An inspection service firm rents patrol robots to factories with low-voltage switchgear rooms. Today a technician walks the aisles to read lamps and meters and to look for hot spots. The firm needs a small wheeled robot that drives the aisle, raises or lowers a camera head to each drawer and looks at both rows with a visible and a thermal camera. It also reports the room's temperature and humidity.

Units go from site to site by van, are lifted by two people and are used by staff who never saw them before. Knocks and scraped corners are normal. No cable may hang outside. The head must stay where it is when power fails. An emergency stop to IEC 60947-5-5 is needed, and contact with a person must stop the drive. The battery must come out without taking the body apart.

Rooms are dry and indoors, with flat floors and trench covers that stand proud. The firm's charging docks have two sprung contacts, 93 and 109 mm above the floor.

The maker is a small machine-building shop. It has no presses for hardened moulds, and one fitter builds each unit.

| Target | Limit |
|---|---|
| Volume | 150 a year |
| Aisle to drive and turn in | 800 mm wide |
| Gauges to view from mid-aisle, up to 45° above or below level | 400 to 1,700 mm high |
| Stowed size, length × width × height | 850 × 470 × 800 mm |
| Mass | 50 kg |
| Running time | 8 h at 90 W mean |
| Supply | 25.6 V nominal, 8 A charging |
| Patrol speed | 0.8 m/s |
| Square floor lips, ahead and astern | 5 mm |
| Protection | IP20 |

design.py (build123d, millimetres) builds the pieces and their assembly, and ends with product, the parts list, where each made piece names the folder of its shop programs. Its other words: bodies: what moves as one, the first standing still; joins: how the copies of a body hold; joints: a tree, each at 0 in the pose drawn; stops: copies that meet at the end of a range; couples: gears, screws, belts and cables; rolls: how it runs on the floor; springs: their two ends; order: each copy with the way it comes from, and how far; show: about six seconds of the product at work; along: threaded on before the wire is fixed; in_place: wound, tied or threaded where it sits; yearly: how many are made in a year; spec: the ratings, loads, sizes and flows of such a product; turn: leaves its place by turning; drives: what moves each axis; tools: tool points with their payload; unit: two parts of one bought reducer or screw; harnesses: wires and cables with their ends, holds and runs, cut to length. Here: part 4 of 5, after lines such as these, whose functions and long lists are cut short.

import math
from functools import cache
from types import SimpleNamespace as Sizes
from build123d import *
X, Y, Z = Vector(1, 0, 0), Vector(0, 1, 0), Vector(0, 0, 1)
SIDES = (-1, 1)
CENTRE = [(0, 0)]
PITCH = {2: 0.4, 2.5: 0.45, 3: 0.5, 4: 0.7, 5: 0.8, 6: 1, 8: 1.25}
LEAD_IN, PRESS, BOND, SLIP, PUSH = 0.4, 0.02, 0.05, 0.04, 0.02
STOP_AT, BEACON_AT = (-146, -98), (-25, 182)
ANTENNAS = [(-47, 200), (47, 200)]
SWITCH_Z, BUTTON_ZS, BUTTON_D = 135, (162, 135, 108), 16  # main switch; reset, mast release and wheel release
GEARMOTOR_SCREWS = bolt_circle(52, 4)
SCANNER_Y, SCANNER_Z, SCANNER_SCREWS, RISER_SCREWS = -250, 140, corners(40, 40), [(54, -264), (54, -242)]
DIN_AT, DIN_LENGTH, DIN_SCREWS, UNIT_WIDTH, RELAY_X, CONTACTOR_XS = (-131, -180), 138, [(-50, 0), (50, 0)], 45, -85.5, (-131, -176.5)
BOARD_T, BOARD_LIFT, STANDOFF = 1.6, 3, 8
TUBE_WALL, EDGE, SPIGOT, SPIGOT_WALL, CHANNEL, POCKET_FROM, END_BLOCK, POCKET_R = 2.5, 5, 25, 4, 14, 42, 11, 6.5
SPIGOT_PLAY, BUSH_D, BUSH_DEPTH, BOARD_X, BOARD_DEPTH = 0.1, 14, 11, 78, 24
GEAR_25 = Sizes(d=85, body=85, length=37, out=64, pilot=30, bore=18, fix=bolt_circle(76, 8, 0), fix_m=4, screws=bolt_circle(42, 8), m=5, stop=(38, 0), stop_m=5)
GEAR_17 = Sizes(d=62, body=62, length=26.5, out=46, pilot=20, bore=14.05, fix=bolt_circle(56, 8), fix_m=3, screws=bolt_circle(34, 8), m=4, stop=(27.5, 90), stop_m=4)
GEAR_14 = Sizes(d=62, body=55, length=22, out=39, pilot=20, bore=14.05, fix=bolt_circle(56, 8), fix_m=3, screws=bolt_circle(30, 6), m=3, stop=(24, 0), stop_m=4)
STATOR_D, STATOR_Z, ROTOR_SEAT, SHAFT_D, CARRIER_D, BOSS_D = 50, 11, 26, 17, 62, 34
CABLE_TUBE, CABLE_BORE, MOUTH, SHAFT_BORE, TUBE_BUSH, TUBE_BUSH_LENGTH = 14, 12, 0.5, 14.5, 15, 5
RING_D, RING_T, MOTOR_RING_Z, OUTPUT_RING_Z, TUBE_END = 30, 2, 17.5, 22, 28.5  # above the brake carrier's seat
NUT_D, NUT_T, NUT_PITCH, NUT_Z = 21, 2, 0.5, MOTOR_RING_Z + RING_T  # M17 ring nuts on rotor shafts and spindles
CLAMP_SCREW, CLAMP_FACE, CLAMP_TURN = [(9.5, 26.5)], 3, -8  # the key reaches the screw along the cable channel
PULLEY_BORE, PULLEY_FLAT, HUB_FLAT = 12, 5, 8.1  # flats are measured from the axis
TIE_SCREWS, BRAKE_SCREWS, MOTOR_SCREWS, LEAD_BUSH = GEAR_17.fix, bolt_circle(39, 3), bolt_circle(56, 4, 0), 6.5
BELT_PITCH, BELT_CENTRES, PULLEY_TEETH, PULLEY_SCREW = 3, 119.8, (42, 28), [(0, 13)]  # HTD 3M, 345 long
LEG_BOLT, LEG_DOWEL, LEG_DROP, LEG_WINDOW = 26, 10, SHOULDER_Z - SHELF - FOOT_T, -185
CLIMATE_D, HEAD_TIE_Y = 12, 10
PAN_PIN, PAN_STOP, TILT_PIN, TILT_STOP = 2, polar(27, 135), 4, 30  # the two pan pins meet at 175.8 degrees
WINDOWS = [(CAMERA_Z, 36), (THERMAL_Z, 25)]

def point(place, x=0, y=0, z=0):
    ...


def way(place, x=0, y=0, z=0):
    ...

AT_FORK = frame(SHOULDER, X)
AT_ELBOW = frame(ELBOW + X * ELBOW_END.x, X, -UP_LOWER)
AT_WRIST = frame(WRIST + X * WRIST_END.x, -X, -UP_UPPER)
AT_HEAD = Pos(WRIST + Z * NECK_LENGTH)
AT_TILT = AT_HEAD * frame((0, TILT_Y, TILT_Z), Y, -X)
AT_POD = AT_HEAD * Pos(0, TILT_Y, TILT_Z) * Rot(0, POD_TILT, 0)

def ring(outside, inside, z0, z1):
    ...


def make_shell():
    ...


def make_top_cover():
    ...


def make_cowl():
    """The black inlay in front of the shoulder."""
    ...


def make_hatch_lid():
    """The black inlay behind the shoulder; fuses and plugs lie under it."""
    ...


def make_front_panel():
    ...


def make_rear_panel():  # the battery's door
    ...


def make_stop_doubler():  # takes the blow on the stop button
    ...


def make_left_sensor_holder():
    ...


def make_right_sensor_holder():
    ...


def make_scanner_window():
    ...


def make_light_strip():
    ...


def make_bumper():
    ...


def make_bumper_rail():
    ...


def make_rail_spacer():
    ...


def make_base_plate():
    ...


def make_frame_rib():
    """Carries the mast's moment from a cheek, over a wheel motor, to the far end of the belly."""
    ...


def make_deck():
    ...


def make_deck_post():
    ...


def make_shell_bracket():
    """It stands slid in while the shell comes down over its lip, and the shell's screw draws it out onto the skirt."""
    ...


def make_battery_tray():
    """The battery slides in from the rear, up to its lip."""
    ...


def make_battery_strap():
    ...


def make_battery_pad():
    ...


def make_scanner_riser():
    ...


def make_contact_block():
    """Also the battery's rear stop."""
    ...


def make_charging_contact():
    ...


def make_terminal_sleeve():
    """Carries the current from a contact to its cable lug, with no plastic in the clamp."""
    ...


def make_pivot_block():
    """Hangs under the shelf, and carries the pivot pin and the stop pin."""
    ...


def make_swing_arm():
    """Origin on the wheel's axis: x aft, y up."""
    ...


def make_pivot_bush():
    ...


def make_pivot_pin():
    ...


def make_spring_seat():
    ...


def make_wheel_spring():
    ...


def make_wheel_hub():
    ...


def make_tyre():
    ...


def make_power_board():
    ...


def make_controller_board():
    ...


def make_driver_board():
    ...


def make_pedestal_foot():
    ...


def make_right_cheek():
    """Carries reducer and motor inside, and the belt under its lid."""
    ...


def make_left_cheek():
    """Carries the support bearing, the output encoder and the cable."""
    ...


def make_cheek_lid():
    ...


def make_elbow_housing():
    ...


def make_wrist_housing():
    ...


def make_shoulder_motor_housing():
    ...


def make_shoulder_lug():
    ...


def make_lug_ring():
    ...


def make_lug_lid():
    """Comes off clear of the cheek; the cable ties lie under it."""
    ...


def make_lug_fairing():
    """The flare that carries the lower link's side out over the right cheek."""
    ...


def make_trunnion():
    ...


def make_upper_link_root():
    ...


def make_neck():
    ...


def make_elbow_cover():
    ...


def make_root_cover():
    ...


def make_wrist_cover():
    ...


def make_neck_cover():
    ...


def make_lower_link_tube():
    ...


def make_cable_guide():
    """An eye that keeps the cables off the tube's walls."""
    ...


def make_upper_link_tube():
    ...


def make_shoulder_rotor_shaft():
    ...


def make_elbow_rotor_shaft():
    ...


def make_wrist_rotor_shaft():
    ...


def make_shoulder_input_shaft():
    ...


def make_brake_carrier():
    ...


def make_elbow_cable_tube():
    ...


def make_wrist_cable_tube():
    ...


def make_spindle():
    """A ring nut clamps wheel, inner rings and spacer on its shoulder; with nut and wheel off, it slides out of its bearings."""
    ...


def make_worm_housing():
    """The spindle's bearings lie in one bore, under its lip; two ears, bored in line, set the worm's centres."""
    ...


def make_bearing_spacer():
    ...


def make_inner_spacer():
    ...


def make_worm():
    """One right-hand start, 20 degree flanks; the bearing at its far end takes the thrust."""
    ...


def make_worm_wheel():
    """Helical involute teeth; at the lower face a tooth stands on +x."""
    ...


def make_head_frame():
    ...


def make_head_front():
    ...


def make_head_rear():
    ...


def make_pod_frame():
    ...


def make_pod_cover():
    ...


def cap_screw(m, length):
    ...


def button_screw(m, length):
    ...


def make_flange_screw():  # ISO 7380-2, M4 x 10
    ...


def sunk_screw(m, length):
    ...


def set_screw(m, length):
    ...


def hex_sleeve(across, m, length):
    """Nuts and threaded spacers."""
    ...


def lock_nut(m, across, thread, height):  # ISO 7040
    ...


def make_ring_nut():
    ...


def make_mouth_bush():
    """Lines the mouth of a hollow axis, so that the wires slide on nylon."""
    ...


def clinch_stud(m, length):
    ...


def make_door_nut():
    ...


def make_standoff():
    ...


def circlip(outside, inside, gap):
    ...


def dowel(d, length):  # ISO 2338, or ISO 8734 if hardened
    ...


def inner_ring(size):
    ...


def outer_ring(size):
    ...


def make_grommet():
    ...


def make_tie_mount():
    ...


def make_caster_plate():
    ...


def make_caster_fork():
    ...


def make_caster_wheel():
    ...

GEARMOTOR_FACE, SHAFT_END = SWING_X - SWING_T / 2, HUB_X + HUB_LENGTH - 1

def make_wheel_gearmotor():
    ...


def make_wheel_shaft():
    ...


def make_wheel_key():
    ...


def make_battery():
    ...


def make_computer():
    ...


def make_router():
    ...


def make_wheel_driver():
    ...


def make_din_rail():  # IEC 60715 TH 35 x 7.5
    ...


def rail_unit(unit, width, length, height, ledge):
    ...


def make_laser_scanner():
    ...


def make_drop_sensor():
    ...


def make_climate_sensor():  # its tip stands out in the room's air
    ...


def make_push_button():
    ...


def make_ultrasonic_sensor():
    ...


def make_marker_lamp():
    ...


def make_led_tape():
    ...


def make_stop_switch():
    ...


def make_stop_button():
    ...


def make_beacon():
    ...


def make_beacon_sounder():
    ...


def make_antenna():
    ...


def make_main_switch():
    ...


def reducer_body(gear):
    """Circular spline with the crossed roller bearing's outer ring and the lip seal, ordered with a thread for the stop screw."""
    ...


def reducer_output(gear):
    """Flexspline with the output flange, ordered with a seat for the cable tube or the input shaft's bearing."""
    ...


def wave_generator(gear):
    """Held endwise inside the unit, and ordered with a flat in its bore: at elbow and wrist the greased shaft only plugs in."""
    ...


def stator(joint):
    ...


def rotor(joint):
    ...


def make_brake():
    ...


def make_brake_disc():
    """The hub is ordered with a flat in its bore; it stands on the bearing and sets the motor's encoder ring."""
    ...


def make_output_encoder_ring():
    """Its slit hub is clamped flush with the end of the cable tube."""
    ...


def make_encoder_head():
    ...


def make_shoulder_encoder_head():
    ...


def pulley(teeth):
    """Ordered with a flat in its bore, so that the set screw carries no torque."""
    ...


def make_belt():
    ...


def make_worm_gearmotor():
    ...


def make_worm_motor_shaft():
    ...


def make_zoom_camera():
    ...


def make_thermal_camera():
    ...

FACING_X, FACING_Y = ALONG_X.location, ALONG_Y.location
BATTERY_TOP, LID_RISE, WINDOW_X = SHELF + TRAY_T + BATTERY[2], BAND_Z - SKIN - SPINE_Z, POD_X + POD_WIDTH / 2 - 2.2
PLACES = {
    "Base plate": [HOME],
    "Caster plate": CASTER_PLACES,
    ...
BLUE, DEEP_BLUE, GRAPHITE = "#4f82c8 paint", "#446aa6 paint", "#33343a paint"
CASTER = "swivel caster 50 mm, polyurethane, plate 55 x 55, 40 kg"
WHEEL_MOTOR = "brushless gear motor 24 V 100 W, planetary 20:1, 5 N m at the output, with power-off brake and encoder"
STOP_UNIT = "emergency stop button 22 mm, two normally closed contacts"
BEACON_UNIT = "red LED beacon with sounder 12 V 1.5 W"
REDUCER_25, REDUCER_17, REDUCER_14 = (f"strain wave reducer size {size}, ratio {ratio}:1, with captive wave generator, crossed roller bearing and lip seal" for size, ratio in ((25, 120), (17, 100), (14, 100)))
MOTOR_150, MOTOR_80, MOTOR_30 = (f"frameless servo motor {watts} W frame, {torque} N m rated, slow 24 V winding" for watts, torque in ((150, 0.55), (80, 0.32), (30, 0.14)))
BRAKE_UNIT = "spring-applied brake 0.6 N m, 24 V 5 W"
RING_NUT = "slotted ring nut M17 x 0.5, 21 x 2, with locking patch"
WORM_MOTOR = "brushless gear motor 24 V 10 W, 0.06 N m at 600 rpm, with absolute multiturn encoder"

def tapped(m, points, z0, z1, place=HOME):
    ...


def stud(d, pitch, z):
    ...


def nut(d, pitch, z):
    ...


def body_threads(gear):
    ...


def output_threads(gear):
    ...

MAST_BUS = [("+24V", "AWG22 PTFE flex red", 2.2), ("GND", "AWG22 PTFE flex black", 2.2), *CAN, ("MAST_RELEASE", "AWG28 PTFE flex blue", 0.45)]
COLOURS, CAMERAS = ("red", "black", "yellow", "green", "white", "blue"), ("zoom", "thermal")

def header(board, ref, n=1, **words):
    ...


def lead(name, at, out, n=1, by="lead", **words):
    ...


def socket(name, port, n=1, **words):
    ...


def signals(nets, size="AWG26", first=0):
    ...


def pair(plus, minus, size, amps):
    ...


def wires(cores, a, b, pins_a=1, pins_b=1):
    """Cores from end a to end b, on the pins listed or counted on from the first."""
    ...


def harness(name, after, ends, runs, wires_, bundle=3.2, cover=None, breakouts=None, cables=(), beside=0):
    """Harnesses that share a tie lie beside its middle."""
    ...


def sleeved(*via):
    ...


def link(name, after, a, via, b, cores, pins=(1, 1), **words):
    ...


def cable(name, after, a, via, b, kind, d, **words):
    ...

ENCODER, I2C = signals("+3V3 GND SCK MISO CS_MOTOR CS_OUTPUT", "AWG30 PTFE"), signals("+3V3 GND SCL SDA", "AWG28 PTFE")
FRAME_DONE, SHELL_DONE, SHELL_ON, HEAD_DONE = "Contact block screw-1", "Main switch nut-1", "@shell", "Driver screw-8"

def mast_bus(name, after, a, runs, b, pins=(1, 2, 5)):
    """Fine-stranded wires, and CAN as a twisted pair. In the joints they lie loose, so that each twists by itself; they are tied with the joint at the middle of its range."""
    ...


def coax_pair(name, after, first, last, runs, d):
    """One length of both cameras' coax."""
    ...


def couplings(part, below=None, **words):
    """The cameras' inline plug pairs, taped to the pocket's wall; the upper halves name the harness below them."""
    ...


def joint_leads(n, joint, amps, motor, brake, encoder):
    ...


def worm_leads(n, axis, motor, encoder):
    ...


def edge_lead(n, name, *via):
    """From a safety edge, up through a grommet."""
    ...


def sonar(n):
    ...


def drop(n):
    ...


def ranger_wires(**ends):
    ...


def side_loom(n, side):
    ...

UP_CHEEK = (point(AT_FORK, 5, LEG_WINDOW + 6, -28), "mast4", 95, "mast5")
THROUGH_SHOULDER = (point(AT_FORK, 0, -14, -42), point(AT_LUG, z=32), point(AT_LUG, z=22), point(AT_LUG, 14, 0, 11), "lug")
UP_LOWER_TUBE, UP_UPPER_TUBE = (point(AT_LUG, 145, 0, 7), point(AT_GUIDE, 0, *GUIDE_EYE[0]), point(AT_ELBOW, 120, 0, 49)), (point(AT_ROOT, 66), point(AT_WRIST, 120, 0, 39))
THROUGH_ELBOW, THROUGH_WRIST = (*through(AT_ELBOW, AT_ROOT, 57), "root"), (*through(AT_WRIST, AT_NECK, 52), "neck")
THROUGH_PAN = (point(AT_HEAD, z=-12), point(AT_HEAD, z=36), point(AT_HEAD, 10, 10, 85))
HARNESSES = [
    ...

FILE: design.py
    edge_lead(2, "rear", 140, "rear1", 150, [132, 120, 125], "rear2", 145, "rear3", 145, "rear4", 70, [-62, -122, 172]),
    side_loom(1, "left"), side_loom(2, "right"),
    harness("Shell, rear right", SHELL_ON, {"board": header("Controller", "J6"), "sonar": sonar(5), "drop": drop(3), "beacon": socket("Beacon", "supply")},
            [["board", 120, "right3", 148, "right4"], ["right4", 80, "sonar"], ["right4", 110, "drop"], ["right4", 70, [80, 205, 248], "right5", 110, [*BEACON_AT, 252], "beacon"]],
            ranger_wires(sonar="SONAR5", drop="DROP3") + wires(signals("+12V BEACON SOUNDER"), "board", "beacon", 7), 3.6),
    harness("Shell, rear left", SHELL_ON, {"board": header("Controller", "J8"), "sonar": sonar(6), "drop": drop(4),
                                           **{end: lead("Push button", (0, 0, -20), -Z, n) for n, end in enumerate(("reset", "mast", "wheels"), 1)}},
            [["board", 135, "left3", 145, "left4"], ["left4", 65, "sonar"], ["left4", 100, "drop"], ["left4", 150, [-160, 210, 235], "buttons"], ["buttons", 80, "reset"], ["buttons", 92, "mast"],
             ["buttons", 110, "wheels"]],
            ranger_wires(sonar="SONAR6", drop="DROP4") + wires(signals("+24V_SAFE RESET"), "board", "reset", 7)
            + wires(pair("STOPPED", "RELEASE", "AWG26", 0.6), "board", "wheels", 9) + wires(pair("STOPPED", "MAST_RELEASE", "AWG26", 0.7), "board", "mast", 11), 4.1),
    cable("Antenna 1", SHELL_ON, lead("Antenna", (0, 0, -11), -Z, 1, "SMA", after=SHELL_DONE), [80, [*ANTENNAS[0], 256], "aerial1", 125], socket("Router", "antenna 1"), "coax", 1.4),
    cable("Antenna 2", SHELL_ON, lead("Antenna", (0, 0, -11), -Z, 2, "SMA", after=SHELL_DONE), [70, [*ANTENNAS[1], 256], "aerial2", 135, "aerial3", 125], socket("Router", "antenna 2"), "coax", 1.4),
    link("Shoulder bus", FRAME_DONE, header("Power", "J5"), [70, "shoulder1", 90, [70, -88, 185], "shoulder2", 130, [10, -135, 150]], header("Driver", "J1"),
         [("+24V_SHOULDER>+24V", *MAST_BUS[0][1:]), *MAST_BUS[1:]], cover="twisted"),
    *joint_leads(1, "Shoulder", 2.2, [95], [100], [95]),
    link("Shoulder angle", "Leg screw-1", lead("Shoulder encoder head", (11, 22, 2), X), [100, point(AT_FORK, -29, 0, -39), "angle1", 90, "angle2", 100, point(AT_FORK, -7, LEG_WINDOW, -28)], header("Driver", "J6"), I2C, bundle=2),
    mast_bus("Lower link bus", "Trunnion screw-1", header("Power", "J6", after=FRAME_DONE),
             [["a", 70, "mast1", 85, "mast2", 75, [-17, -112, 174], "mast3", 70, *UP_CHEEK, 141, *THROUGH_SHOULDER], sleeved("lug", 490, *UP_LOWER_TUBE, "elbow_board", 54, "b")],
             header("Driver", "J1", 2, after="@elbow")),
    *joint_leads(2, "Elbow", 1.5, [65, point(AT_ELBOW, 37, -3, 28), point(AT_ELBOW, 44, -4, 50)], [38], [50]),
    mast_bus("Upper link bus", "Elbow output screw-1", header("Driver", "J2", 2),
             [["a", 60, "elbow", 160, *THROUGH_ELBOW], sleeved("root", 410, *UP_UPPER_TUBE, "wrist_board", 49, "b")], header("Driver", "J1", 3, after="@wrist")),
    *joint_leads(3, "Wrist", 0.8, [60, point(AT_WRIST, 37, -3, 24), point(AT_WRIST, 44, -4, 40)], [36], [50]),
    mast_bus("Neck bus", "Head front screw-1", header("Driver", "J2", 3),
             [["a", 60, "wrist", 144, *THROUGH_WRIST, 187, *THROUGH_PAN, "pan", 80, point(AT_HEAD, 50, 8, 115), "b"]], header("Driver", "J1", 4), (1, 2)),
    *worm_leads(1, "Pan", [60], [80]),
    link("Climate sensor", HEAD_DONE, lead("Climate sensor", (0, 0, -9), -Z), [120, point(AT_HEAD, -92, 15, 50)], header("Driver", "J6", 5), I2C),
    link("Head bus", HEAD_DONE, header("Driver", "J2", 4), [90, point(AT_HEAD, 45, -10, 55), "head", 55], header("Driver", "J1", 5), MAST_BUS[:4], cover="twisted"),
    *worm_leads(2, "Tilt", [34], [75]),
    coax_pair("Cameras", "Trunnion screw-1", [socket("Computer", camera, after=FRAME_DONE) for camera in CAMERAS], couplings("elbow", after="@elbow"),
              [["zoom in", 80, "cameras1"], ["thermal in", 60, "cameras1"],
               sleeved("cameras1", 100, [60, -92, 190], "cameras2", 85, [-10, -112, 174], "mast3", 74, *UP_CHEEK, 141, *THROUGH_SHOULDER, 468, *UP_LOWER_TUBE, "elbow_coax"),
               *(["elbow_coax", 50, f"{camera} out"] for camera in CAMERAS)], 1.13),
    coax_pair("Cameras, upper link", "Elbow output screw-1", couplings("elbow", "Cameras"), couplings("wrist", after="@wrist"),
              [*([f"{camera} in", 38, "elbow"] for camera in CAMERAS), ["elbow", 160, *THROUGH_ELBOW], sleeved("root", 388, *UP_UPPER_TUBE, "wrist_coax"),
               *(["wrist_coax", 45, f"{camera} out"] for camera in CAMERAS)], 0.81),
    coax_pair("Cameras, head", "Head front screw-1", couplings("wrist", "Cameras, upper link"),
              [socket(f"{camera.title()} camera", "link", after="Pod frame screw-1", exit=way(AT_POD, z=s)) for camera, s in zip(CAMERAS, SIDES)],
              [*([f"{camera} in", 36, "wrist"] for camera in CAMERAS),
               ["wrist", 144, *THROUGH_WRIST, 204, *THROUGH_PAN[:2], point(AT_HEAD, -8, 26, 78), "tilt",
                240, point(AT_HEAD, -25, 22, 115), point(AT_HEAD, -12, 22, 66), point(AT_TILT, z=36), point(AT_TILT), point(AT_POD, -14, -16), "pod"],
               ["pod", 110, point(AT_POD, -50, -22, 0), "zoom out"], ["pod", 150, point(AT_POD, -50, -22, -10), "thermal out"]], 0.81),
]

if __name__ == "__main__":
    assembly = Compound(children=[
        *[place * make_base_plate() for place in PLACES["Base plate"]],  # Base plate
        *[place * make_caster_plate() for place in PLACES["Caster plate"]],  # Caster plate
        *[place * make_caster_fork() for place in PLACES["Caster fork"]],  # Caster fork
        *[place * make_caster_wheel() for place in PLACES["Caster wheel"]],  # Caster wheel
        *[place * clinch_stud(6, 15) for place in PLACES["Caster stud"]],  # Caster stud
        *[place * lock_nut(6, 10, 5.2, 7) for place in PLACES["Caster nut"]],  # Caster nut
        *[place * make_bumper_rail() for place in PLACES["Bumper rail"]],  # Bumper rail
        *[place * make_bumper() for place in PLACES["Bumper"]],  # Bumper
        *[place * make_rail_spacer() for place in PLACES["Rail spacer"]],  # Rail spacer
        *[place * cap_screw(5, 35) for place in PLACES["Rail screw"]],  # Rail screw
        *[place * make_drop_sensor() for place in PLACES["Drop sensor"]],  # Drop sensor
        *[place * button_screw(3, 6) for place in PLACES["Drop sensor screw"]],  # Drop sensor screw
        *[place * make_left_sensor_holder() for place in PLACES["Left sensor holder"]],  # Left sensor holder
        *[place * make_right_sensor_holder() for place in PLACES["Right sensor holder"]],  # Right sensor holder
        *[place * ring(4, 3, -4, 0) for place in PLACES["Holder insert"]],  # Holder insert
        *[place * make_grommet() for place in PLACES["Grommet"]],  # Grommet
        *[place * make_shell_bracket() for place in PLACES["Shell bracket"]],  # Shell bracket
        *[place * make_flange_screw() for place in PLACES["Bracket screw"]],  # Bracket screw
        *[place * make_pivot_block() for place in PLACES["Pivot block"]],  # Pivot block
        *[place * button_screw(6, 16) for place in PLACES["Pivot block screw"]],  # Pivot block screw
        *[place * make_swing_arm() for place in PLACES["Swing arm"]],  # Swing arm
        *[place * make_pivot_bush() for place in PLACES["Pivot bush"]],  # Pivot bush
        *[place * make_pivot_pin() for place in PLACES["Pivot pin"]],  # Pivot pin
        *[place * circlip(16, 8, 6.6) for place in PLACES["Pin clip"]],  # Pin clip
        *[place * make_wheel_gearmotor() for place in PLACES["Wheel gearmotor"]],  # Wheel gearmotor
        *[place * make_wheel_shaft() for place in PLACES["Wheel shaft"]],  # Wheel shaft
        *[place * cap_screw(5, 30) for place in PLACES["Gearmotor screw"]],  # Gearmotor screw
        *[place * make_wheel_key() for place in PLACES["Wheel key"]],  # Wheel key
        *[place * make_wheel_hub() for place in PLACES["Wheel hub"]],  # Wheel hub
        *[place * make_tyre() for place in PLACES["Tyre"]],  # Tyre
        *[place * ring(22, 5.3, 0, 2) for place in PLACES["Wheel washer"]],  # Wheel washer
        *[place * cap_screw(5, 12) for place in PLACES["Wheel screw"]],  # Wheel screw
        *[place * make_spring_seat() for place in PLACES["Spring seat"]],  # Spring seat
        *[place * cap_screw(3, 12) for place in PLACES["Seat screw"]],  # Seat screw
        *[place * make_wheel_spring() for place in PLACES["Wheel spring"]],  # Wheel spring
        *[place * make_frame_rib() for place in PLACES["Frame rib"]],  # Frame rib
        *[place * button_screw(5, 8) for place in PLACES["Rib foot screw"]],  # Rib foot screw
        *[place * button_screw(5, 12) for place in PLACES["Rib screw"]],  # Rib screw
        *[place * make_deck_post() for place in PLACES["Deck post"]],  # Deck post
        *[place * cap_screw(6, 14) for place in PLACES["Post screw"]],  # Post screw
        *[place * make_deck() for place in PLACES["Deck"]],  # Deck
        *[place * cap_screw(6, 14) for place in PLACES["Deck screw"]],  # Deck screw
        *[place * make_battery_tray() for place in PLACES["Battery tray"]],  # Battery tray
        *[place * button_screw(4, 6) for place in PLACES["Tray screw"]],  # Tray screw
        *[place * make_battery() for place in PLACES["Battery"]],  # Battery
        *[place * make_battery_pad() for place in PLACES["Battery pad"]],  # Battery pad
        *[place * make_battery_strap() for place in PLACES["Battery strap"]],  # Battery strap
        *[place * button_screw(4, 6) for place in PLACES["Strap screw"]],  # Strap screw
        *[place * make_contact_block() for place in PLACES["Contact block"]],  # Contact block
        *[place * ring(9, 4.3, 0, 1) for place in PLACES["Contact block washer"]],  # Contact block washer
        *[place * button_screw(4, 12) for place in PLACES["Contact block screw"]],  # Contact block screw
        *[place * make_charging_contact() for place in PLACES["Charging contact"]],  # Charging contact
        *[place * sunk_screw(3, 16) for place in PLACES["Contact screw"]],  # Contact screw
        *[place * hex_sleeve(5.5, 3, 2.4) for place in PLACES["Contact nut"]],  # Contact nut
        *[place * sunk_screw(3, 25) for place in PLACES["Terminal screw"]],  # Terminal screw
        *[place * make_terminal_sleeve() for place in PLACES["Terminal sleeve"]],  # Terminal sleeve
        *[place * ring(7, 3.2, 0, 0.5) for place in PLACES["Terminal washer"]],  # Terminal washer
        *[place * hex_sleeve(5.5, 3, 2.4) for place in PLACES["Terminal nut"]],  # Terminal nut
        *[place * make_scanner_riser() for place in PLACES["Scanner riser"]],  # Scanner riser
        *[place * button_screw(4, 8) for place in PLACES["Riser screw"]],  # Riser screw
        *[place * make_laser_scanner() for place in PLACES["Laser scanner"]],  # Laser scanner
        *[place * cap_screw(3, 8) for place in PLACES["Scanner screw"]],  # Scanner screw
        *[place * make_din_rail() for place in PLACES["DIN rail"]],  # DIN rail
        *[place * button_screw(4, 6) for place in PLACES["DIN rail screw"]],  # DIN rail screw
        *[place * rail_unit("Safety relay", UNIT_WIDTH, 96, 100, 21) for place in PLACES["Safety relay"]],  # Safety relay
        *[place * rail_unit("Contactor", UNIT_WIDTH, 58, 62, 14) for place in PLACES["Contactor"]],  # Contactor
        *[place * make_wheel_driver() for place in PLACES["Wheel driver"]],  # Wheel driver
        *[place * make_computer() for place in PLACES["Computer"]],  # Computer
        *[place * make_router() for place in PLACES["Router"]],  # Router
        *[place * button_screw(4, 8) for place in PLACES["Unit screw"]],  # Unit screw
        *[place * make_standoff() for place in PLACES["Standoff"]],  # Standoff
        *[place * make_power_board() for place in PLACES["Power board"]],  # Power board
        *[place * make_controller_board() for place in PLACES["Controller board"]],  # Controller board
        *[place * button_screw(3, 6) for place in PLACES["Board screw"]],  # Board screw
        *[place * make_shell() for place in PLACES["Shell"]],  # Shell
        *[place * button_screw(4, 10) for place in PLACES["Shell screw"]],  # Shell screw
        *[place * make_top_cover() for place in PLACES["Top cover"]],  # Top cover
        *[place * make_front_panel() for place in PLACES["Front panel"]],  # Front panel
        *[place * make_rear_panel() for place in PLACES["Rear panel"]],  # Rear panel
        *[place * make_door_nut() for place in PLACES["Door nut"]],  # Door nut
        *[place * button_screw(4, 12) for place in PLACES["Door screw"]],  # Door screw
        *[place * make_scanner_window() for place in PLACES["Scanner window"]],  # Scanner window
        *[place * make_cowl() for place in PLACES["Cowl"]],  # Cowl
        *[place * make_hatch_lid() for place in PLACES["Hatch lid"]],  # Hatch lid
        *[place * hex_sleeve(5.5, 3, LID_RISE) for place in PLACES["Lid spacer"]],  # Lid spacer
        *[place * cap_screw(3, 8) for place in PLACES["Lid spacer screw"]],  # Lid spacer screw
        *[place * sunk_screw(3, 10) for place in PLACES["Hatch screw"]],  # Hatch screw
        *[place * make_light_strip() for place in PLACES["Light strip"]],  # Light strip
        *[place * make_led_tape() for place in PLACES["LED tape"]],  # LED tape
        *[place * make_marker_lamp() for place in PLACES["Marker lamp"]],  # Marker lamp
        *[place * make_ultrasonic_sensor() for place in PLACES["Ultrasonic sensor"]],  # Ultrasonic sensor
        *[place * make_stop_doubler() for place in PLACES["Stop doubler"]],  # Stop doubler
        *[place * make_stop_switch() for place in PLACES["Stop switch"]],  # Stop switch
        *[place * make_stop_button() for place in PLACES["Emergency stop button"]],  # Emergency stop button
        *[place * ring(28, 22, 0, 5) for place in PLACES["Stop switch nut"]],  # Stop switch nut
        *[place * make_beacon() for place in PLACES["Beacon"]],  # Beacon
        *[place * make_beacon_sounder() for place in PLACES["Beacon sounder"]],  # Beacon sounder
        *[place * hex_sleeve(19, 16, 3) for place in PLACES["Beacon nut"]],  # Beacon nut
        *[place * make_antenna() for place in PLACES["Antenna"]],  # Antenna
        *[place * hex_sleeve(9, 6.35, 2) for place in PLACES["Antenna nut"]],  # Antenna nut
        *[place * make_main_switch() for place in PLACES["Main switch"]],  # Main switch
        *[place * ring(25, 20, 0, 4) for place in PLACES["Main switch nut"]],  # Main switch nut
        *[place * make_push_button() for place in PLACES["Push button"]],  # Push button
        *[place * hex_sleeve(19, BUTTON_D, 3) for place in PLACES["Push button nut"]],  # Push button nut
        *[place * make_pedestal_foot() for place in PLACES["Pedestal foot"]],  # Pedestal foot
        *[place * cap_screw(6, 14) for place in PLACES["Foot bolt"]],  # Foot bolt
        *[place * dowel(6, 16) for place in PLACES["Foot dowel"]],  # Foot dowel
        *[place * dowel(6, 16) for place in PLACES["Leg dowel"]],  # Leg dowel
        *[place * cap_screw(6, 20) for place in PLACES["Leg screw"]],  # Leg screw
        *[place * make_right_cheek() for place in PLACES["Right cheek"]],  # Right cheek
        *[place * make_left_cheek() for place in PLACES["Left cheek"]],  # Left cheek
        *[place * make_cheek_lid() for place in PLACES["Cheek lid"]],  # Cheek lid
        *[place * sunk_screw(3, 10) for place in PLACES["Cheek lid screw"]],  # Cheek lid screw
        *[place * reducer_body(GEAR_25) for place in PLACES["Shoulder reducer"]],  # Shoulder reducer
        *[place * reducer_output(GEAR_25) for place in PLACES["Shoulder flexspline"]],  # Shoulder flexspline
        *[place * wave_generator(GEAR_25) for place in PLACES["Shoulder wave generator"]],  # Shoulder wave generator
        *[place * cap_screw(4, 14) for place in PLACES["Shoulder reducer screw"]],  # Shoulder reducer screw
        *[place * make_shoulder_input_shaft() for place in PLACES["Shoulder input shaft"]],  # Shoulder input shaft
        *[place * inner_ring(6801) for place in PLACES["Input bearing inner"]],  # Input bearing inner
        *[place * outer_ring(6801) for place in PLACES["Input bearing outer"]],  # Input bearing outer
        *[place * pulley(PULLEY_TEETH[0]) for place in PLACES["Large pulley"]],  # Large pulley
        *[place * pulley(PULLEY_TEETH[1]) for place in PLACES["Small pulley"]],  # Small pulley
        *[place * set_screw(4, 6) for place in PLACES["Pulley set screw"]],  # Pulley set screw
        *[place * make_belt() for place in PLACES["Belt"]],  # Belt
        *[place * make_shoulder_motor_housing() for place in PLACES["Shoulder motor housing"]],  # Shoulder motor housing
        *[place * stator("shoulder") for place in PLACES["Shoulder stator"]],  # Shoulder stator
        *[place * rotor("shoulder") for place in PLACES["Shoulder rotor"]],  # Shoulder rotor
        *[place * make_shoulder_rotor_shaft() for place in PLACES["Shoulder rotor shaft"]],  # Shoulder rotor shaft
        *[place * cap_screw(3, 10) for place in PLACES["Shoulder tie screw"]],  # Shoulder tie screw
        *[place * ring(LEAD_BUSH - BOND, 5, 0, 8) for place in PLACES["Motor lead bush"]],  # Motor lead bush
        *[place * ring(9, 4.3, 0, 0.8) for place in PLACES["Shoulder motor washer"]],  # Shoulder motor washer
        *[place * button_screw(4, 12) for place in PLACES["Shoulder motor screw"]],  # Shoulder motor screw
        *[place * inner_ring(6803) for place in PLACES["Front bearing inner"]],  # Front bearing inner
        *[place * outer_ring(6803) for place in PLACES["Front bearing outer"]],  # Front bearing outer
        *[place * inner_ring(6803) for place in PLACES["Rear bearing inner"]],  # Rear bearing inner
        *[place * outer_ring(6803) for place in PLACES["Rear bearing outer"]],  # Rear bearing outer
        *[place * ring(25.6, 22, 4, 4.6) for place in PLACES["Wave washer"]],  # Wave washer
        *[place * make_brake_carrier() for place in PLACES["Brake carrier"]],  # Brake carrier
        *[place * make_brake() for place in PLACES["Brake"]],  # Brake
        *[place * make_brake_disc() for place in PLACES["Brake disc"]],  # Brake disc

        *[place * make_encoder_head() for place in PLACES["Encoder head"]],  # Encoder head
        *[place * cap_screw(3, 20) for place in PLACES["Brake screw"]],  # Brake screw
        *[place * ring(RING_D, SHAFT_D, MOTOR_RING_Z, NUT_Z) for place in PLACES["Motor encoder ring"]],  # Motor encoder ring
        *[place * make_ring_nut() for place in PLACES["Rotor nut"]],  # Rotor nut
        *[place * ring(TUBE_BUSH + PRESS, CABLE_TUBE, -TUBE_BUSH_LENGTH, 0) for place in PLACES["Tube bush"]],  # Tube bush
        *[place * make_output_encoder_ring() for place in PLACES["Output encoder ring"]],  # Output encoder ring
        *[place * cap_screw(2, 8) for place in PLACES["Ring clamp screw"]],  # Ring clamp screw
        *[place * make_driver_board() for place in PLACES["Driver board"]],  # Driver board
        *[place * ring(6, 3.2, -BOARD_LIFT, 0) for place in PLACES["Driver spacer"]],  # Driver spacer
        *[place * cap_screw(3, 8) for place in PLACES["Driver screw"]],  # Driver screw
        *[place * cap_screw(5, 8) for place in PLACES["Shoulder stop screw"]],  # Shoulder stop screw
        *[place * cap_screw(4, 6) for place in PLACES["Elbow stop screw"]],  # Elbow stop screw
        *[place * cap_screw(4, 6) for place in PLACES["Wrist stop screw"]],  # Wrist stop screw
        *[place * make_shoulder_lug() for place in PLACES["Shoulder lug"]],  # Shoulder lug
        *[place * cap_screw(5, 12) for place in PLACES["Shoulder output screw"]],  # Shoulder output screw
        *[place * make_trunnion() for place in PLACES["Trunnion"]],  # Trunnion
        *[place * sunk_screw(3, 10) for place in PLACES["Trunnion screw"]],  # Trunnion screw
        *[place * inner_ring(6805) for place in PLACES["Support bearing inner"]],  # Support bearing inner
        *[place * outer_ring(6805) for place in PLACES["Support bearing outer"]],  # Support bearing outer
        *[place * ring(32, 22, 0, 3) for place in PLACES["Shoulder encoder ring"]],  # Shoulder encoder ring
        *[place * make_shoulder_encoder_head() for place in PLACES["Shoulder encoder head"]],  # Shoulder encoder head
        *[place * cap_screw(3, 8) for place in PLACES["Read head screw"]],  # Read head screw
        *[place * make_lug_ring() for place in PLACES["Lug ring"]],  # Lug ring
        *[place * make_lug_lid() for place in PLACES["Lug lid"]],  # Lug lid
        *[place * sunk_screw(3, 10) for place in PLACES["Lug lid screw"]],  # Lug lid screw
        *[place * make_lug_fairing() for place in PLACES["Lug fairing"]],  # Lug fairing
        *[place * sunk_screw(3, 10) for place in PLACES["Fairing screw"]],  # Fairing screw
        *[place * make_lower_link_tube() for place in PLACES["Lower link tube"]],  # Lower link tube
        *[place * sunk_screw(3, 6) for place in PLACES["Lower tube screw"]],  # Lower tube screw
        *[place * make_cable_guide() for place in PLACES["Cable guide"]],  # Cable guide
        *[place * ring(4, 3, -4, 0) for place in PLACES["Guide insert"]],  # Guide insert
        *[place * sunk_screw(3, 8) for place in PLACES["Guide screw"]],  # Guide screw
        *[place * make_elbow_housing() for place in PLACES["Elbow housing"]],  # Elbow housing
        *[place * stator("elbow") for place in PLACES["Elbow stator"]],  # Elbow stator
        *[place * rotor("elbow") for place in PLACES["Elbow rotor"]],  # Elbow rotor
        *[place * make_elbow_rotor_shaft() for place in PLACES["Elbow rotor shaft"]],  # Elbow rotor shaft
        *[place * reducer_body(GEAR_17) for place in PLACES["Elbow reducer"]],  # Elbow reducer
        *[place * reducer_output(GEAR_17) for place in PLACES["Elbow flexspline"]],  # Elbow flexspline
        *[place * wave_generator(GEAR_17) for place in PLACES["Elbow wave generator"]],  # Elbow wave generator
        *[place * cap_screw(3, 35) for place in PLACES["Elbow tie screw"]],  # Elbow tie screw
        *[place * make_elbow_cable_tube() for place in PLACES["Elbow cable tube"]],  # Elbow cable tube
        *[place * make_elbow_cover() for place in PLACES["Elbow cover"]],  # Elbow cover
        *[place * sunk_screw(3, 10) for place in PLACES["Elbow cover screw"]],  # Elbow cover screw
        *[place * make_upper_link_root() for place in PLACES["Upper link root"]],  # Upper link root
        *[place * cap_screw(4, 10) for place in PLACES["Elbow output screw"]],  # Elbow output screw
        *[place * make_root_cover() for place in PLACES["Root cover"]],  # Root cover
        *[place * sunk_screw(3, 10) for place in PLACES["Root cover screw"]],  # Root cover screw
        *[place * make_upper_link_tube() for place in PLACES["Upper link tube"]],  # Upper link tube
        *[place * sunk_screw(3, 6) for place in PLACES["Upper tube screw"]],  # Upper tube screw
        *[place * make_wrist_housing() for place in PLACES["Wrist housing"]],  # Wrist housing
        *[place * stator("wrist") for place in PLACES["Wrist stator"]],  # Wrist stator
        *[place * rotor("wrist") for place in PLACES["Wrist rotor"]],  # Wrist rotor
        *[place * make_wrist_rotor_shaft() for place in PLACES["Wrist rotor shaft"]],  # Wrist rotor shaft
        *[place * reducer_body(GEAR_14) for place in PLACES["Wrist reducer"]],  # Wrist reducer
        *[place * reducer_output(GEAR_14) for place in PLACES["Wrist flexspline"]],  # Wrist flexspline
        *[place * wave_generator(GEAR_14) for place in PLACES["Wrist wave generator"]],  # Wrist wave generator
        *[place * cap_screw(3, 30) for place in PLACES["Wrist tie screw"]],  # Wrist tie screw
        *[place * make_wrist_cable_tube() for place in PLACES["Wrist cable tube"]],  # Wrist cable tube
        *[place * make_wrist_cover() for place in PLACES["Wrist cover"]],  # Wrist cover
        *[place * sunk_screw(3, 10) for place in PLACES["Wrist cover screw"]],  # Wrist cover screw
        *[place * make_neck() for place in PLACES["Neck"]],  # Neck
        *[place * cap_screw(3, 10) for place in PLACES["Wrist output screw"]],  # Wrist output screw
        *[place * make_neck_cover() for place in PLACES["Neck cover"]],  # Neck cover
        *[place * sunk_screw(3, 10) for place in PLACES["Neck cover screw"]],  # Neck cover screw
        *[place * dowel(PAN_PIN, 10) for place in PLACES["Neck stop pin"]],  # Neck stop pin
        *[place * make_spindle() for place in PLACES["Spindle"]],  # Spindle
        *[place * sunk_screw(3, 10) for place in PLACES["Pan spindle screw"]],  # Pan spindle screw
        *[place * make_head_frame() for place in PLACES["Head frame"]],  # Head frame
        *[place * dowel(PAN_PIN, 8) for place in PLACES["Head stop pin"]],  # Head stop pin
        *[place * make_worm_housing() for place in PLACES["Worm housing"]],  # Worm housing
        *[place * sunk_screw(3, 10) for place in PLACES["Worm housing screw"]],  # Worm housing screw
        *[place * inner_ring(6803) for place in PLACES["Spindle bearing inner"]],  # Spindle bearing inner
        *[place * outer_ring(6803) for place in PLACES["Spindle bearing outer"]],  # Spindle bearing outer
        *[place * make_bearing_spacer() for place in PLACES["Bearing spacer"]],  # Bearing spacer
        *[place * make_inner_spacer() for place in PLACES["Inner spacer"]],  # Inner spacer
        *[place * make_worm_wheel() for place in PLACES["Worm wheel"]],  # Worm wheel
        *[place * set_screw(3, 5) for place in PLACES["Wheel set screw"]],  # Wheel set screw
        *[place * make_ring_nut() for place in PLACES["Spindle nut"]],  # Spindle nut
        *[place * make_worm_gearmotor() for place in PLACES["Worm gearmotor"]],  # Worm gearmotor
        *[place * make_worm_motor_shaft() for place in PLACES["Worm motor shaft"]],  # Worm motor shaft
        *[place * cap_screw(2.5, 8) for place in PLACES["Worm motor screw"]],  # Worm motor screw
        *[place * make_worm() for place in PLACES["Worm"]],  # Worm
        *[place * set_screw(3, 4) for place in PLACES["Worm set screw"]],  # Worm set screw
        *[place * inner_ring(696) for place in PLACES["Worm bearing inner"]],  # Worm bearing inner
        *[place * outer_ring(696) for place in PLACES["Worm bearing outer"]],  # Worm bearing outer
        *[place * ring(8, 3.2, -1, 0) for place in PLACES["Worm end washer"]],  # Worm end washer
        *[place * button_screw(3, 6) for place in PLACES["Worm end screw"]],  # Worm end screw
        *[place * make_climate_sensor() for place in PLACES["Climate sensor"]],  # Climate sensor
        *[place * hex_sleeve(15, CLIMATE_D, 3) for place in PLACES["Climate sensor nut"]],  # Climate sensor nut
        *[place * make_head_front() for place in PLACES["Head front"]],  # Head front
        *[place * sunk_screw(3, 8) for place in PLACES["Head front screw"]],  # Head front screw
        *[place * ring(4, 3, -4, 0) for place in PLACES["Head insert"]],  # Head insert
        *[place * make_head_rear() for place in PLACES["Head rear"]],  # Head rear
        *[place * cap_screw(3, 8) for place in PLACES["Head rear screw"]],  # Head rear screw
        *[place * make_pod_frame() for place in PLACES["Pod frame"]],  # Pod frame
        *[place * dowel(TILT_PIN, 10) for place in PLACES["Pod stop pin"]],  # Pod stop pin
        *[place * button_screw(3, 6) for place in PLACES["Pod frame screw"]],  # Pod frame screw
        *[place * make_zoom_camera() for place in PLACES["Zoom camera"]],  # Zoom camera
        *[place * make_thermal_camera() for place in PLACES["Thermal camera"]],  # Thermal camera
        *[place * sunk_screw(3, 8) for place in PLACES["Camera screw"]],  # Camera screw
        *[place * make_pod_cover() for place in PLACES["Pod cover"]],  # Pod cover
        *[place * sunk_screw(3, 6) for place in PLACES["Pod cover screw"]],  # Pod cover screw
        *[place * ring(WINDOWS[0][1], 0, 0, 2) for place in PLACES["Glass window"]],  # Glass window
        *[place * ring(WINDOWS[1][1], 0, 0, 2) for place in PLACES["Germanium window"]],  # Germanium window
        *[place * ring(BUSH_D - BOND, 12, -END_BLOCK - 0.5, 3) for place in PLACES["Cable bush"]],  # Cable bush
        *[place * make_mouth_bush() for place in PLACES["Mouth bush"]],  # Mouth bush
        *[place * make_tie_mount() for place in PLACES["Tie mount"]],  # Tie mount
    ])

product = {
    "name": "Switchgear room inspection robot",
    "yearly": 150,
    "pieces": {
        "Base plate": {"folder": "base_plate", "material": "mild steel S235", "finish": "dark grey paint"},
        "Caster plate": {"bought": CASTER, "finish": "zinc steel", "material": "steel", "grams": 90},
        "Caster fork": {"bought": CASTER, "finish": "zinc steel", "material": "steel", "grams": 70},
        "Caster wheel": {"bought": CASTER, "finish": "dark grey plastic", "material": "TPU", "grams": 45},
        "Caster stud": {"bought": "STUD M6x15"},
        "Caster nut": {"bought": "ISO7040 M6"},
        "Bumper rail": {"folder": "bumper_rail", "material": "aluminium 5052-H32", "finish": "black anodised aluminium"},
        "Bumper": {"bought": "safety edge, EPDM profile 22 x 21 with normally closed contact strip, made to length", "finish": "black rubber", "material": "rubber EPDM", "grams": 170},
        "Rail spacer": {"folder": "rail_spacer", "material": "aluminium 6061-T6", "finish": "aluminium"},
        "Rail screw": {"bought": "ISO4762 M5x35"},
        "Drop sensor": {"bought": "laser time-of-flight distance sensor 5 V 30 mA, 0.05 to 2 m, 100 Hz", "finish": "black plastic", "material": "ABS", "grams": 4},
        "Drop sensor screw": {"bought": "ISO7380 M3x6"},
        "Left sensor holder": {"folder": "left_sensor_holder", "material": "PA12", "finish": "black plastic"},
        "Right sensor holder": {"folder": "right_sensor_holder", "material": "PA12", "finish": "black plastic"},
        "Holder insert": {"bought": "INSERT M3x4"},
        "Grommet": {"bought": "grommet 7 x 10 for 4 mm plate", "finish": "black rubber", "material": "rubber EPDM", "grams": 1},
        "Shell bracket": {"folder": "shell_bracket", "material": "mild steel S235", "finish": "zinc steel"},
        "Bracket screw": {"bought": "flanged button head screw M4 x 10, class 10.9", "finish": "zinc steel", "material": "steel", "grams": 1.7, "threads": stud(4, PITCH[4], -10)},
        "Pivot block": {"folder": "pivot_block", "material": "aluminium 6061-T6", "finish": "aluminium"},
        "Pivot block screw": {"bought": "ISO7380 M6x16"},
        "Swing arm": {"folder": "swing_arm", "material": "aluminium 6061-T6", "finish": "aluminium"},
        "Pivot bush": {"folder": "pivot_bush", "material": "phosphor bronze", "finish": "bronze"},
        "Pivot pin": {"folder": "pivot_pin", "material": "steel C45", "finish": "blackened steel"},
        "Pin clip": {"bought": "DIN6799 8"},
        "Wheel gearmotor": {"bought": WHEEL_MOTOR, "finish": "black paint", "material": "steel", "grams": 1650, "threads": tapped(5, GEARMOTOR_SCREWS, GEARMOTOR_FACE, GEARMOTOR_FACE - 12)},
        "Wheel shaft": {"bought": WHEEL_MOTOR, "finish": "steel", "material": "steel", "grams": 150, "threads": tapped(5, CENTRE, SHAFT_END, SHAFT_END - 12)},
        "Gearmotor screw": {"bought": "ISO4762 M5x30"},
        "Wheel key": {"bought": "parallel key DIN 6885 A 5 x 5 x 18", "finish": "steel", "material": "steel", "grams": 3},
        "Wheel hub": {"folder": "wheel_hub", "material": "aluminium 6061-T6", "finish": "aluminium"},
        "Tyre": {"folder": "tyre", "material": "TPU", "finish": "dark grey plastic"},
        "Wheel washer": {"bought": "shaft end washer 5.3 x 22 x 2", "finish": "zinc steel", "material": "steel", "grams": 6},
        "Wheel screw": {"bought": "ISO4762 M5x12"},
        "Spring seat": {"folder": "spring_seat", "material": "acetal (POM)", "finish": "white plastic"},
        "Seat screw": {"bought": "ISO4762 M3x12"},
        "Wheel spring": {"folder": "wheel_spring", "material": "spring steel", "finish": "steel"},
        "Frame rib": {"folder": "frame_rib", "material": "steel DC01", "finish": "zinc steel"},
        "Rib foot screw": {"bought": "ISO7380 M5x8"},
        "Rib screw": {"bought": "ISO7380 M5x12"},
        "Deck post": {"folder": "deck_post", "material": "aluminium 6061-T6", "finish": "aluminium"},
        "Post screw": {"bought": "ISO4762 M6x14"},
        "Deck": {"folder": "deck", "material": "aluminium 5052-H32", "finish": "aluminium"},
        "Deck screw": {"bought": "ISO4762 M6x14"},
        "Battery tray": {"folder": "battery_tray", "material": "steel DC01", "finish": "zinc steel"},
        "Tray screw": {"bought": "ISO7380 M4x6"},
        "Battery": {"bought": "LiFePO4 battery 25.6 V 33 Ah with 20 A fuse and a BMS that protects it and reports charge, current and temperature by CAN", "finish": "#2f62b5 plastic", "material": "ABS", "grams": 7500},
        "Battery pad": {"folder": "battery_pad", "material": "foam", "finish": "black foam"},
        "Battery strap": {"folder": "battery_strap", "material": "steel DC01", "finish": "zinc steel"},
        "Strap screw": {"bought": "ISO7380 M4x6"},
        "Contact block": {"folder": "contact_block", "material": "PA12", "finish": "black plastic"},
        "Contact block washer": {"bought": "conical spring washer DIN 6796 M4", "finish": "zinc steel", "material": "spring steel", "grams": 0.4},
        "Contact block screw": {"bought": "ISO7380 M4x12"},
        "Charging contact": {"folder": "charging_contact", "material": "copper", "finish": "nickel"},
        "Contact screw": {"bought": "ISO10642 M3x16"},
        "Contact nut": {"bought": "ISO4032 M3"},
        "Terminal screw": {"bought": "ISO10642 M3x25"},
        "Terminal sleeve": {"folder": "terminal_sleeve", "material": "brass C360", "finish": "nickel"},
        "Terminal washer": {"bought": "DIN137 M3"},
        "Terminal nut": {"bought": "ISO4032 M3"},
        "Scanner riser": {"folder": "scanner_riser", "material": "steel DC01", "finish": "zinc steel"},
        "Riser screw": {"bought": "ISO7380 M4x8"},
        "Laser scanner": {"bought": "2D laser scanner 10 m, Ethernet, two field-select inputs and two PNP protective field outputs, 24 V 3 W", "finish": "black plastic", "material": "PC", "grams": 130, "threads": tapped(3, SCANNER_SCREWS, 0, 7)},
        "Scanner screw": {"bought": "ISO4762 M3x8"},
        "DIN rail": {"bought": "DIN rail TH 35 x 7.5, 138 long", "finish": "zinc steel", "material": "steel", "grams": 47},
        "DIN rail screw": {"bought": "ISO7380 M4x6"},
        "Safety relay": {"bought": "configurable two-channel safety relay 24 V 5 W with edge and scanner inputs, speed and direction monitor for two encoders, two force-guided 6 A relay outputs, "
                                   "monitored reset, contactor feedback and rail clip", "finish": "yellow plastic", "material": "PA6", "grams": 350},
        "Contactor": {"bought": "contactor 20 A with mirror contact, coil 24 V 3 W with suppressor diode and rail clip", "finish": "light grey plastic", "material": "PA6", "grams": 220},
        "Wheel driver": {"bought": "two-channel brushless servo driver 24 V 2 x 12 A, CAN, safe torque off, encoder pass-through, brake outputs with a release input", "finish": "black paint", "material": "aluminium", "grams": 350},
        "Computer": {"bought": "fanless computer 9 to 36 V 20 W, two GMSL2 camera ports with 24 V over the coax", "finish": "dark grey paint", "material": "aluminium", "grams": 850},
        "Router": {"bought": "Wi-Fi router with Ethernet switch 12 V 4 W", "finish": "grey paint", "material": "aluminium", "grams": 300},
        "Unit screw": {"bought": "ISO7380 M4x8"},
        "Standoff": {"bought": "hex standoff M3 x 8, male and female", "finish": "brass", "material": "brass", "grams": 2, "threads": tapped(3, CENTRE, STANDOFF, 1) + stud(3, 0.5, -6)},
        "Power board": {"folder": "power_board", "material": "FR4", "finish": "green plastic"},
        "Controller board": {"folder": "controller_board", "material": "FR4", "finish": "green plastic"},
        "Board screw": {"bought": "ISO7380 M3x6"},
        "Shell": {"folder": "shell", "material": "ABS", "finish": "#17181a plastic"},
        "Shell screw": {"bought": "ISO7380 M4x10", "finish": "blackened steel"},
        "Top cover": {"folder": "top_cover", "material": "ABS", "finish": BLUE},
        "Front panel": {"folder": "front_panel", "material": "ABS", "finish": DEEP_BLUE},
        "Rear panel": {"folder": "rear_panel", "material": "ABS", "finish": DEEP_BLUE},
        "Door nut": {"bought": "bonding nut M4 on a 15 mm base", "finish": "zinc steel", "material": "steel", "grams": 2.5, "threads": nut(4, 0.7, 5)},
        "Door screw": {"bought": "ISO7380 M4x12", "finish": "blackened steel"},
        "Scanner window": {"folder": "scanner_window", "material": "PC", "finish": "#141414 plastic"},
        "Cowl": {"folder": "cowl", "material": "PA12", "finish": "#1b1c1e plastic"},
        "Hatch lid": {"folder": "hatch_lid", "material": "ABS", "finish": "#17181a plastic"},
        "Lid spacer": {"bought": "hex spacer M3 x 27, female", "finish": "brass", "material": "brass", "grams": 4, "threads": tapped(3, CENTRE, LID_RISE, 0)},
        "Lid spacer screw": {"bought": "ISO4762 M3x8"},
        "Hatch screw": {"bought": "ISO10642 M3x10", "finish": "blackened steel"},
        "Light strip": {"folder": "light_strip", "material": "acrylic", "finish": "#a8ffd8 plastic"},
        "LED tape": {"bought": "green side-bending LED tape 12 V 2 W", "finish": "white plastic", "material": "PET", "grams": 7},
        "Marker lamp": {"bought": "white LED marker lamp 12 V 0.5 W", "finish": "white plastic", "material": "PC", "grams": 8},
        "Ultrasonic sensor": {"bought": "flush ultrasonic sensor 16 mm, 5 V 15 mA", "finish": "aluminium", "material": "aluminium", "grams": 8},
        "Stop doubler": {"folder": "stop_doubler", "material": "ABS", "finish": "black plastic"},
        "Stop switch": {"bought": STOP_UNIT, "finish": "nickel", "material": "brass", "grams": 30, "threads": stud(22, 1, -14)},
        "Emergency stop button": {"bought": STOP_UNIT, "finish": "red plastic", "material": "PA6", "grams": 8},
        "Stop switch nut": {"bought": "ring nut M22 x 1", "finish": "black plastic", "material": "PA6", "grams": 2, "threads": nut(22, 1, 5)},
        "Beacon": {"bought": BEACON_UNIT, "finish": "#f0304a plastic", "material": "PC", "grams": 30, "threads": stud(16, 1, -12)},
        "Beacon sounder": {"bought": BEACON_UNIT, "finish": "light grey plastic", "material": "PC", "grams": 10},
        "Beacon nut": {"bought": "panel nut M16 x 1", "finish": "nickel", "material": "brass", "grams": 3, "threads": nut(16, 1, 3)},
        "Antenna": {"bought": "stub antenna 2.4 and 5 GHz on an SMA bulkhead socket", "finish": "black plastic", "material": "ABS", "grams": 8, "threads": stud(6.35, 0.7, -11)},
        "Antenna nut": {"bought": "panel nut 1/4-36", "finish": "nickel", "material": "brass", "grams": 0.6, "threads": nut(6.35, 0.7, 2)},
        "Main switch": {"bought": "round main switch 20 mm, 30 V 25 A", "finish": "black plastic", "material": "PA6", "grams": 12, "threads": stud(20, 1, -12)},
        "Main switch nut": {"bought": "ring nut M20 x 1", "finish": "black plastic", "material": "PA6", "grams": 2, "threads": nut(20, 1, 4)},
        "Push button": {"bought": "push button 16 mm, normally open, 24 V 2 A", "finish": "nickel", "material": "brass", "grams": 12, "threads": stud(BUTTON_D, 1, -12)},
        "Push button nut": {"bought": "panel nut M16 x 1", "finish": "nickel", "material": "brass", "grams": 3, "threads": nut(BUTTON_D, 1, 3)},
        "Pedestal foot": {"folder": "pedestal_foot", "material": "aluminium 6061-T6", "finish": "aluminium"},
        "Foot bolt": {"bought": "ISO4762 M6x14"},
        "Foot dowel": {"bought": "ISO2338 6x16"},
        "Leg dowel": {"bought": "ISO2338 6x16"},
        "Leg screw": {"bought": "ISO4762 M6x20"},
        "Right cheek": {"folder": "right_cheek", "material": "aluminium 6061-T6", "finish": GRAPHITE},
        "Left cheek": {"folder": "left_cheek", "material": "aluminium 6061-T6", "finish": GRAPHITE},
        "Cheek lid": {"folder": "cheek_lid", "material": "aluminium 5052-H32", "finish": GRAPHITE},
        "Cheek lid screw": {"bought": "ISO10642 M3x10", "finish": "blackened steel"},
        "Shoulder reducer": {"bought": REDUCER_25, "finish": "blackened steel", "material": "steel", "grams": 700, "threads": body_threads(GEAR_25)},
        "Shoulder flexspline": {"bought": REDUCER_25, "finish": "steel", "material": "steel", "grams": 360, "threads": output_threads(GEAR_25)},
        "Shoulder wave generator": {"bought": REDUCER_25, "finish": "steel", "material": "steel", "grams": 140},
        "Shoulder reducer screw": {"bought": "ISO4762 M4x14"},
        "Shoulder input shaft": {"folder": "shoulder_input_shaft", "material": "steel C45", "finish": "steel"},
        "Input bearing inner": {"bought": "BEARING 6801"},
        "Input bearing outer": {"bought": "BEARING 6801"},
        "Large pulley": {"bought": "timing pulley HTD 3M, 42 teeth, bore 12 with flat", "finish": "aluminium", "material": "aluminium", "grams": 35, "threads": tapped(4, PULLEY_SCREW, 19, PULLEY_FLAT, FACING_X)},
        "Small pulley": {"bought": "timing pulley HTD 3M, 28 teeth, bore 12 with flat", "finish": "aluminium", "material": "aluminium", "grams": 14, "threads": tapped(4, PULLEY_SCREW, 12.5, PULLEY_FLAT, FACING_X)},
        "Pulley set screw": {"bought": "ISO4026 M4x6"},
        "Belt": {"bought": "toothed belt HTD 345-3M-9, 3 mm pitch", "finish": "black rubber", "material": "rubber CR", "grams": 8},
        "Shoulder motor housing": {"folder": "shoulder_motor_housing", "material": "aluminium 6061-T6", "finish": "aluminium"},
        "Shoulder stator": {"bought": MOTOR_150, "finish": "copper", "material": "steel", "grams": 110},
        "Shoulder rotor": {"bought": MOTOR_150, "finish": "steel", "material": "steel", "grams": 35},
        "Shoulder rotor shaft": {"folder": "shoulder_rotor_shaft", "material": "steel C45", "finish": "steel"},
        "Shoulder tie screw": {"bought": "ISO4762 M3x10"},
        "Motor lead bush": {"bought": "nylon cable bush 6.5 x 5 x 8", "finish": "black plastic", "material": "PA6", "grams": 0.1},
        "Shoulder motor washer": {"bought": "ISO7089 M4"},
        "Shoulder motor screw": {"bought": "ISO7380 M4x12"},
        "Front bearing inner": {"bought": "BEARING 6803"},
        "Front bearing outer": {"bought": "BEARING 6803"},
        "Rear bearing inner": {"bought": "BEARING 6803"},
        "Rear bearing outer": {"bought": "BEARING 6803"},
        "Wave washer": {"bought": "bearing preload wave washer 22 x 25.6, free height 1.5", "finish": "steel", "material": "spring steel", "grams": 0.5},
        "Brake carrier": {"folder": "brake_carrier", "material": "aluminium 6061-T6", "finish": "aluminium"},
        "Brake": {"bought": BRAKE_UNIT, "finish": "blackened steel", "material": "steel", "grams": 90},
        "Brake disc": {"bought": BRAKE_UNIT, "finish": "steel", "material": "steel", "grams": 12},
        "Encoder head": {"bought": "two-sided read head of an absolute magnetic ring encoder, SPI, 3.3 V", "finish": "green plastic", "material": "FR4", "grams": 7},
        "Brake screw": {"bought": "ISO4762 M3x20"},
        "Motor encoder ring": {"bought": "encoder magnet ring 30 x 17 x 2", "finish": "dark grey plastic", "material": "steel", "grams": 5},
        "Rotor nut": {"bought": RING_NUT, "finish": "blackened steel", "material": "steel", "grams": 1.8, "threads": nut(SHAFT_D, NUT_PITCH, NUT_T)},
        "Tube bush": {"bought": "dry-running polymer plain bush 14 x 15 x 5", "finish": "dark grey plastic", "material": "acetal (POM)", "grams": 0.2},
        "Output encoder ring": {"bought": "encoder magnet ring 30 x 2 on a slit clamp hub, bore 14", "finish": "dark grey plastic", "material": "steel", "grams": 15, "threads": tapped(2, CLAMP_SCREW, -0.4, -7, FACING_X)},
        "Ring clamp screw": {"bought": "ISO4762 M2x8"},
        "Driver board": {"folder": "driver_board", "material": "FR4", "finish": "green plastic"},
        "Driver spacer": {"bought": "spacer 3.2 x 6 x 3", "finish": "aluminium", "material": "aluminium", "grams": 0.2},
        "Driver screw": {"bought": "ISO4762 M3x8"},
        "Shoulder stop screw": {"bought": "ISO4762 M5x8"},
        "Elbow stop screw": {"bought": "ISO4762 M4x6"},
        "Wrist stop screw": {"bought": "ISO4762 M4x6"},
        "Shoulder lug": {"folder": "shoulder_lug", "material": "aluminium 6061-T6", "finish": GRAPHITE},
        "Shoulder output screw": {"bought": "ISO4762 M5x12"},
        "Trunnion": {"folder": "trunnion", "material": "aluminium 6061-T6", "finish": "aluminium"},
        "Trunnion screw": {"bought": "ISO10642 M3x10"},
        "Support bearing inner": {"bought": "BEARING 6805"},
        "Support bearing outer": {"bought": "BEARING 6805"},
        "Shoulder encoder ring": {"bought": "encoder magnet ring 32 x 22 x 3", "finish": "dark grey plastic", "material": "steel", "grams": 8},
        "Shoulder encoder head": {"bought": "read head of an absolute magnetic ring encoder, I2C, 3.3 V", "finish": "green plastic", "material": "FR4", "grams": 3},
        "Read head screw": {"bought": "ISO4762 M3x8"},
        "Lug ring": {"folder": "lug_ring", "material": "aluminium 5052-H32", "finish": GRAPHITE},
        "Lug lid": {"folder": "lug_lid", "material": "aluminium 5052-H32", "finish": GRAPHITE},
        "Lug lid screw": {"bought": "ISO10642 M3x10", "finish": "blackened steel"},
        "Lug fairing": {"folder": "lug_fairing", "material": "PA12", "finish": GRAPHITE},
        "Fairing screw": {"bought": "ISO10642 M3x10", "finish": "blackened steel"},
        "Lower link tube": {"folder": "lower_link_tube", "material": "aluminium 6063-T6", "finish": GRAPHITE},
        "Lower tube screw": {"bought": "ISO10642 M3x6", "finish": "blackened steel"},
        "Cable guide": {"folder": "cable_guide", "material": "PA12", "finish": "black plastic"},
        "Guide insert": {"bought": "INSERT M3x4"},
        "Guide screw": {"bought": "ISO10642 M3x8", "finish": "blackened steel"},
        "Elbow housing": {"folder": "elbow_housing", "material": "aluminium 6061-T6", "finish": GRAPHITE},
        "Elbow stator": {"bought": MOTOR_80, "finish": "copper", "material": "steel", "grams": 70},
        "Elbow rotor": {"bought": MOTOR_80, "finish": "steel", "material": "steel", "grams": 20},
        "Elbow rotor shaft": {"folder": "elbow_rotor_shaft", "material": "steel C45", "finish": "steel"},
        "Elbow reducer": {"bought": REDUCER_17, "finish": "blackened steel", "material": "steel", "grams": 260, "threads": body_threads(GEAR_17)},
        "Elbow flexspline": {"bought": REDUCER_17, "finish": "steel", "material": "steel", "grams": 140, "threads": output_threads(GEAR_17)},
        "Elbow wave generator": {"bought": REDUCER_17, "finish": "steel", "material": "steel", "grams": 60},
        "Elbow tie screw": {"bought": "ISO4762 M3x35"},
        "Elbow cable tube": {"folder": "elbow_cable_tube", "material": "aluminium 6061-T6", "finish": "aluminium"},
        "Elbow cover": {"folder": "elbow_cover", "material": "PA12", "finish": GRAPHITE},
        "Elbow cover screw": {"bought": "ISO10642 M3x10", "finish": "blackened steel"},
        "Upper link root": {"folder": "upper_link_root", "material": "aluminium 6061-T6", "finish": GRAPHITE},
        "Elbow output screw": {"bought": "ISO4762 M4x10"},
        "Root cover": {"folder": "root_cover", "material": "PA12", "finish": GRAPHITE},
        "Root cover screw": {"bought": "ISO10642 M3x10", "finish": "blackened steel"},
        "Upper link tube": {"folder": "upper_link_tube", "material": "aluminium 6063-T6", "finish": GRAPHITE},
        "Upper tube screw": {"bought": "ISO10642 M3x6", "finish": "blackened steel"},
        "Wrist housing": {"folder": "wrist_housing", "material": "aluminium 6061-T6", "finish": GRAPHITE},
        "Wrist stator": {"bought": MOTOR_30, "finish": "copper", "material": "steel", "grams": 45},
        "Wrist rotor": {"bought": MOTOR_30, "finish": "steel", "material": "steel", "grams": 11},
        "Wrist rotor shaft": {"folder": "wrist_rotor_shaft", "material": "steel C45", "finish": "steel"},
        "Wrist reducer": {"bought": REDUCER_14, "finish": "blackened steel", "material": "steel", "grams": 210, "threads": body_threads(GEAR_14)},
        "Wrist flexspline": {"bought": REDUCER_14, "finish": "steel", "material": "steel", "grams": 95, "threads": output_threads(GEAR_14)},
        "Wrist wave generator": {"bought": REDUCER_14, "finish": "steel", "material": "steel", "grams": 45},
        "Wrist tie screw": {"bought": "ISO4762 M3x30"},
        "Wrist cable tube": {"folder": "wrist_cable_tube", "material": "aluminium 6061-T6", "finish": "aluminium"},
        "Wrist cover": {"folder": "wrist_cover", "material": "PA12", "finish": GRAPHITE},
        "Wrist cover screw": {"bought": "ISO10642 M3x10", "finish": "blackened steel"},
        "Neck": {"folder": "neck", "material": "aluminium 6061-T6", "finish": GRAPHITE},
        "Wrist output screw": {"bought": "ISO4762 M3x10"},
        "Neck cover": {"folder": "neck_cover", "material": "PA12", "finish": GRAPHITE},
        "Neck cover screw": {"bought": "ISO10642 M3x10", "finish": "blackened steel"},
        "Neck stop pin": {"bought": "hardened dowel pin ISO 8734 2 x 10", "finish": "steel", "material": "steel", "grams": 0.25},
        "Spindle": {"folder": "spindle", "material": "steel C45", "finish": "blackened steel"},
        "Pan spindle screw": {"bought": "ISO10642 M3x10"},
        "Head frame": {"folder": "head_frame", "material": "aluminium 5052-H32", "finish": "aluminium"},
        "Head stop pin": {"bought": "hardened dowel pin ISO 8734 2 x 8", "finish": "steel", "material": "steel", "grams": 0.2},
        "Worm housing": {"folder": "worm_housing", "material": "aluminium 6061-T6", "finish": "aluminium"},
        "Worm housing screw": {"bought": "ISO10642 M3x10"},
        "Spindle bearing inner": {"bought": "BEARING 6803"},
        "Spindle bearing outer": {"bought": "BEARING 6803"},
        "Bearing spacer": {"folder": "bearing_spacer", "material": "aluminium 6061-T6", "finish": "aluminium"},
        "Inner spacer": {"folder": "inner_spacer", "material": "steel C45", "finish": "steel"},
        "Worm wheel": {"folder": "worm_wheel", "material": "phosphor bronze", "finish": "bronze"},
        "Wheel set screw": {"bought": "ISO4026 M3x5"},
        "Spindle nut": {"bought": RING_NUT, "finish": "blackened steel", "material": "steel", "grams": 1.8, "threads": nut(SHAFT_D, NUT_PITCH, NUT_T)},
        "Worm gearmotor": {"bought": WORM_MOTOR, "finish": "black paint", "material": "steel", "grams": 108},
        "Worm motor shaft": {"bought": WORM_MOTOR, "finish": "steel", "material": "steel", "grams": 7},
        "Worm motor screw": {"bought": "ISO4762 M2.5x8"},
        "Worm": {"folder": "worm", "material": "steel C45", "finish": "steel"},
        "Worm set screw": {"bought": "ISO4026 M3x4"},
        "Worm bearing inner": {"bought": "BEARING 696"},
        "Worm bearing outer": {"bought": "BEARING 696"},
        "Worm end washer": {"bought": "shaft end washer 3.2 x 8 x 1", "finish": "zinc steel", "material": "steel", "grams": 0.3},
        "Worm end screw": {"bought": "ISO7380 M3x6"},
        "Climate sensor": {"bought": "temperature and humidity probe for panel mounting, I2C, 3.3 V", "finish": "black plastic", "material": "ABS", "grams": 4, "threads": stud(CLIMATE_D, 1, -9)},
        "Climate sensor nut": {"bought": "panel nut M12 x 1", "finish": "black plastic", "material": "PA6", "grams": 0.3, "threads": nut(CLIMATE_D, 1, 3)},
        "Head front": {"folder": "head_front", "material": "PA12", "finish": "#17181a plastic"},
        "Head front screw": {"bought": "ISO10642 M3x8", "finish": "blackened steel"},
        "Head insert": {"bought": "INSERT M3x4"},
        "Head rear": {"folder": "head_rear", "material": "PA12", "finish": "#17181a plastic"},
        "Head rear screw": {"bought": "ISO4762 M3x8", "finish": "blackened steel"},
        "Pod frame": {"folder": "pod_frame", "material": "aluminium 5052-H32", "finish": "black anodised aluminium"},
        "Pod stop pin": {"bought": "ISO2338 4x10"},
        "Pod frame screw": {"bought": "ISO7380 M3x6"},
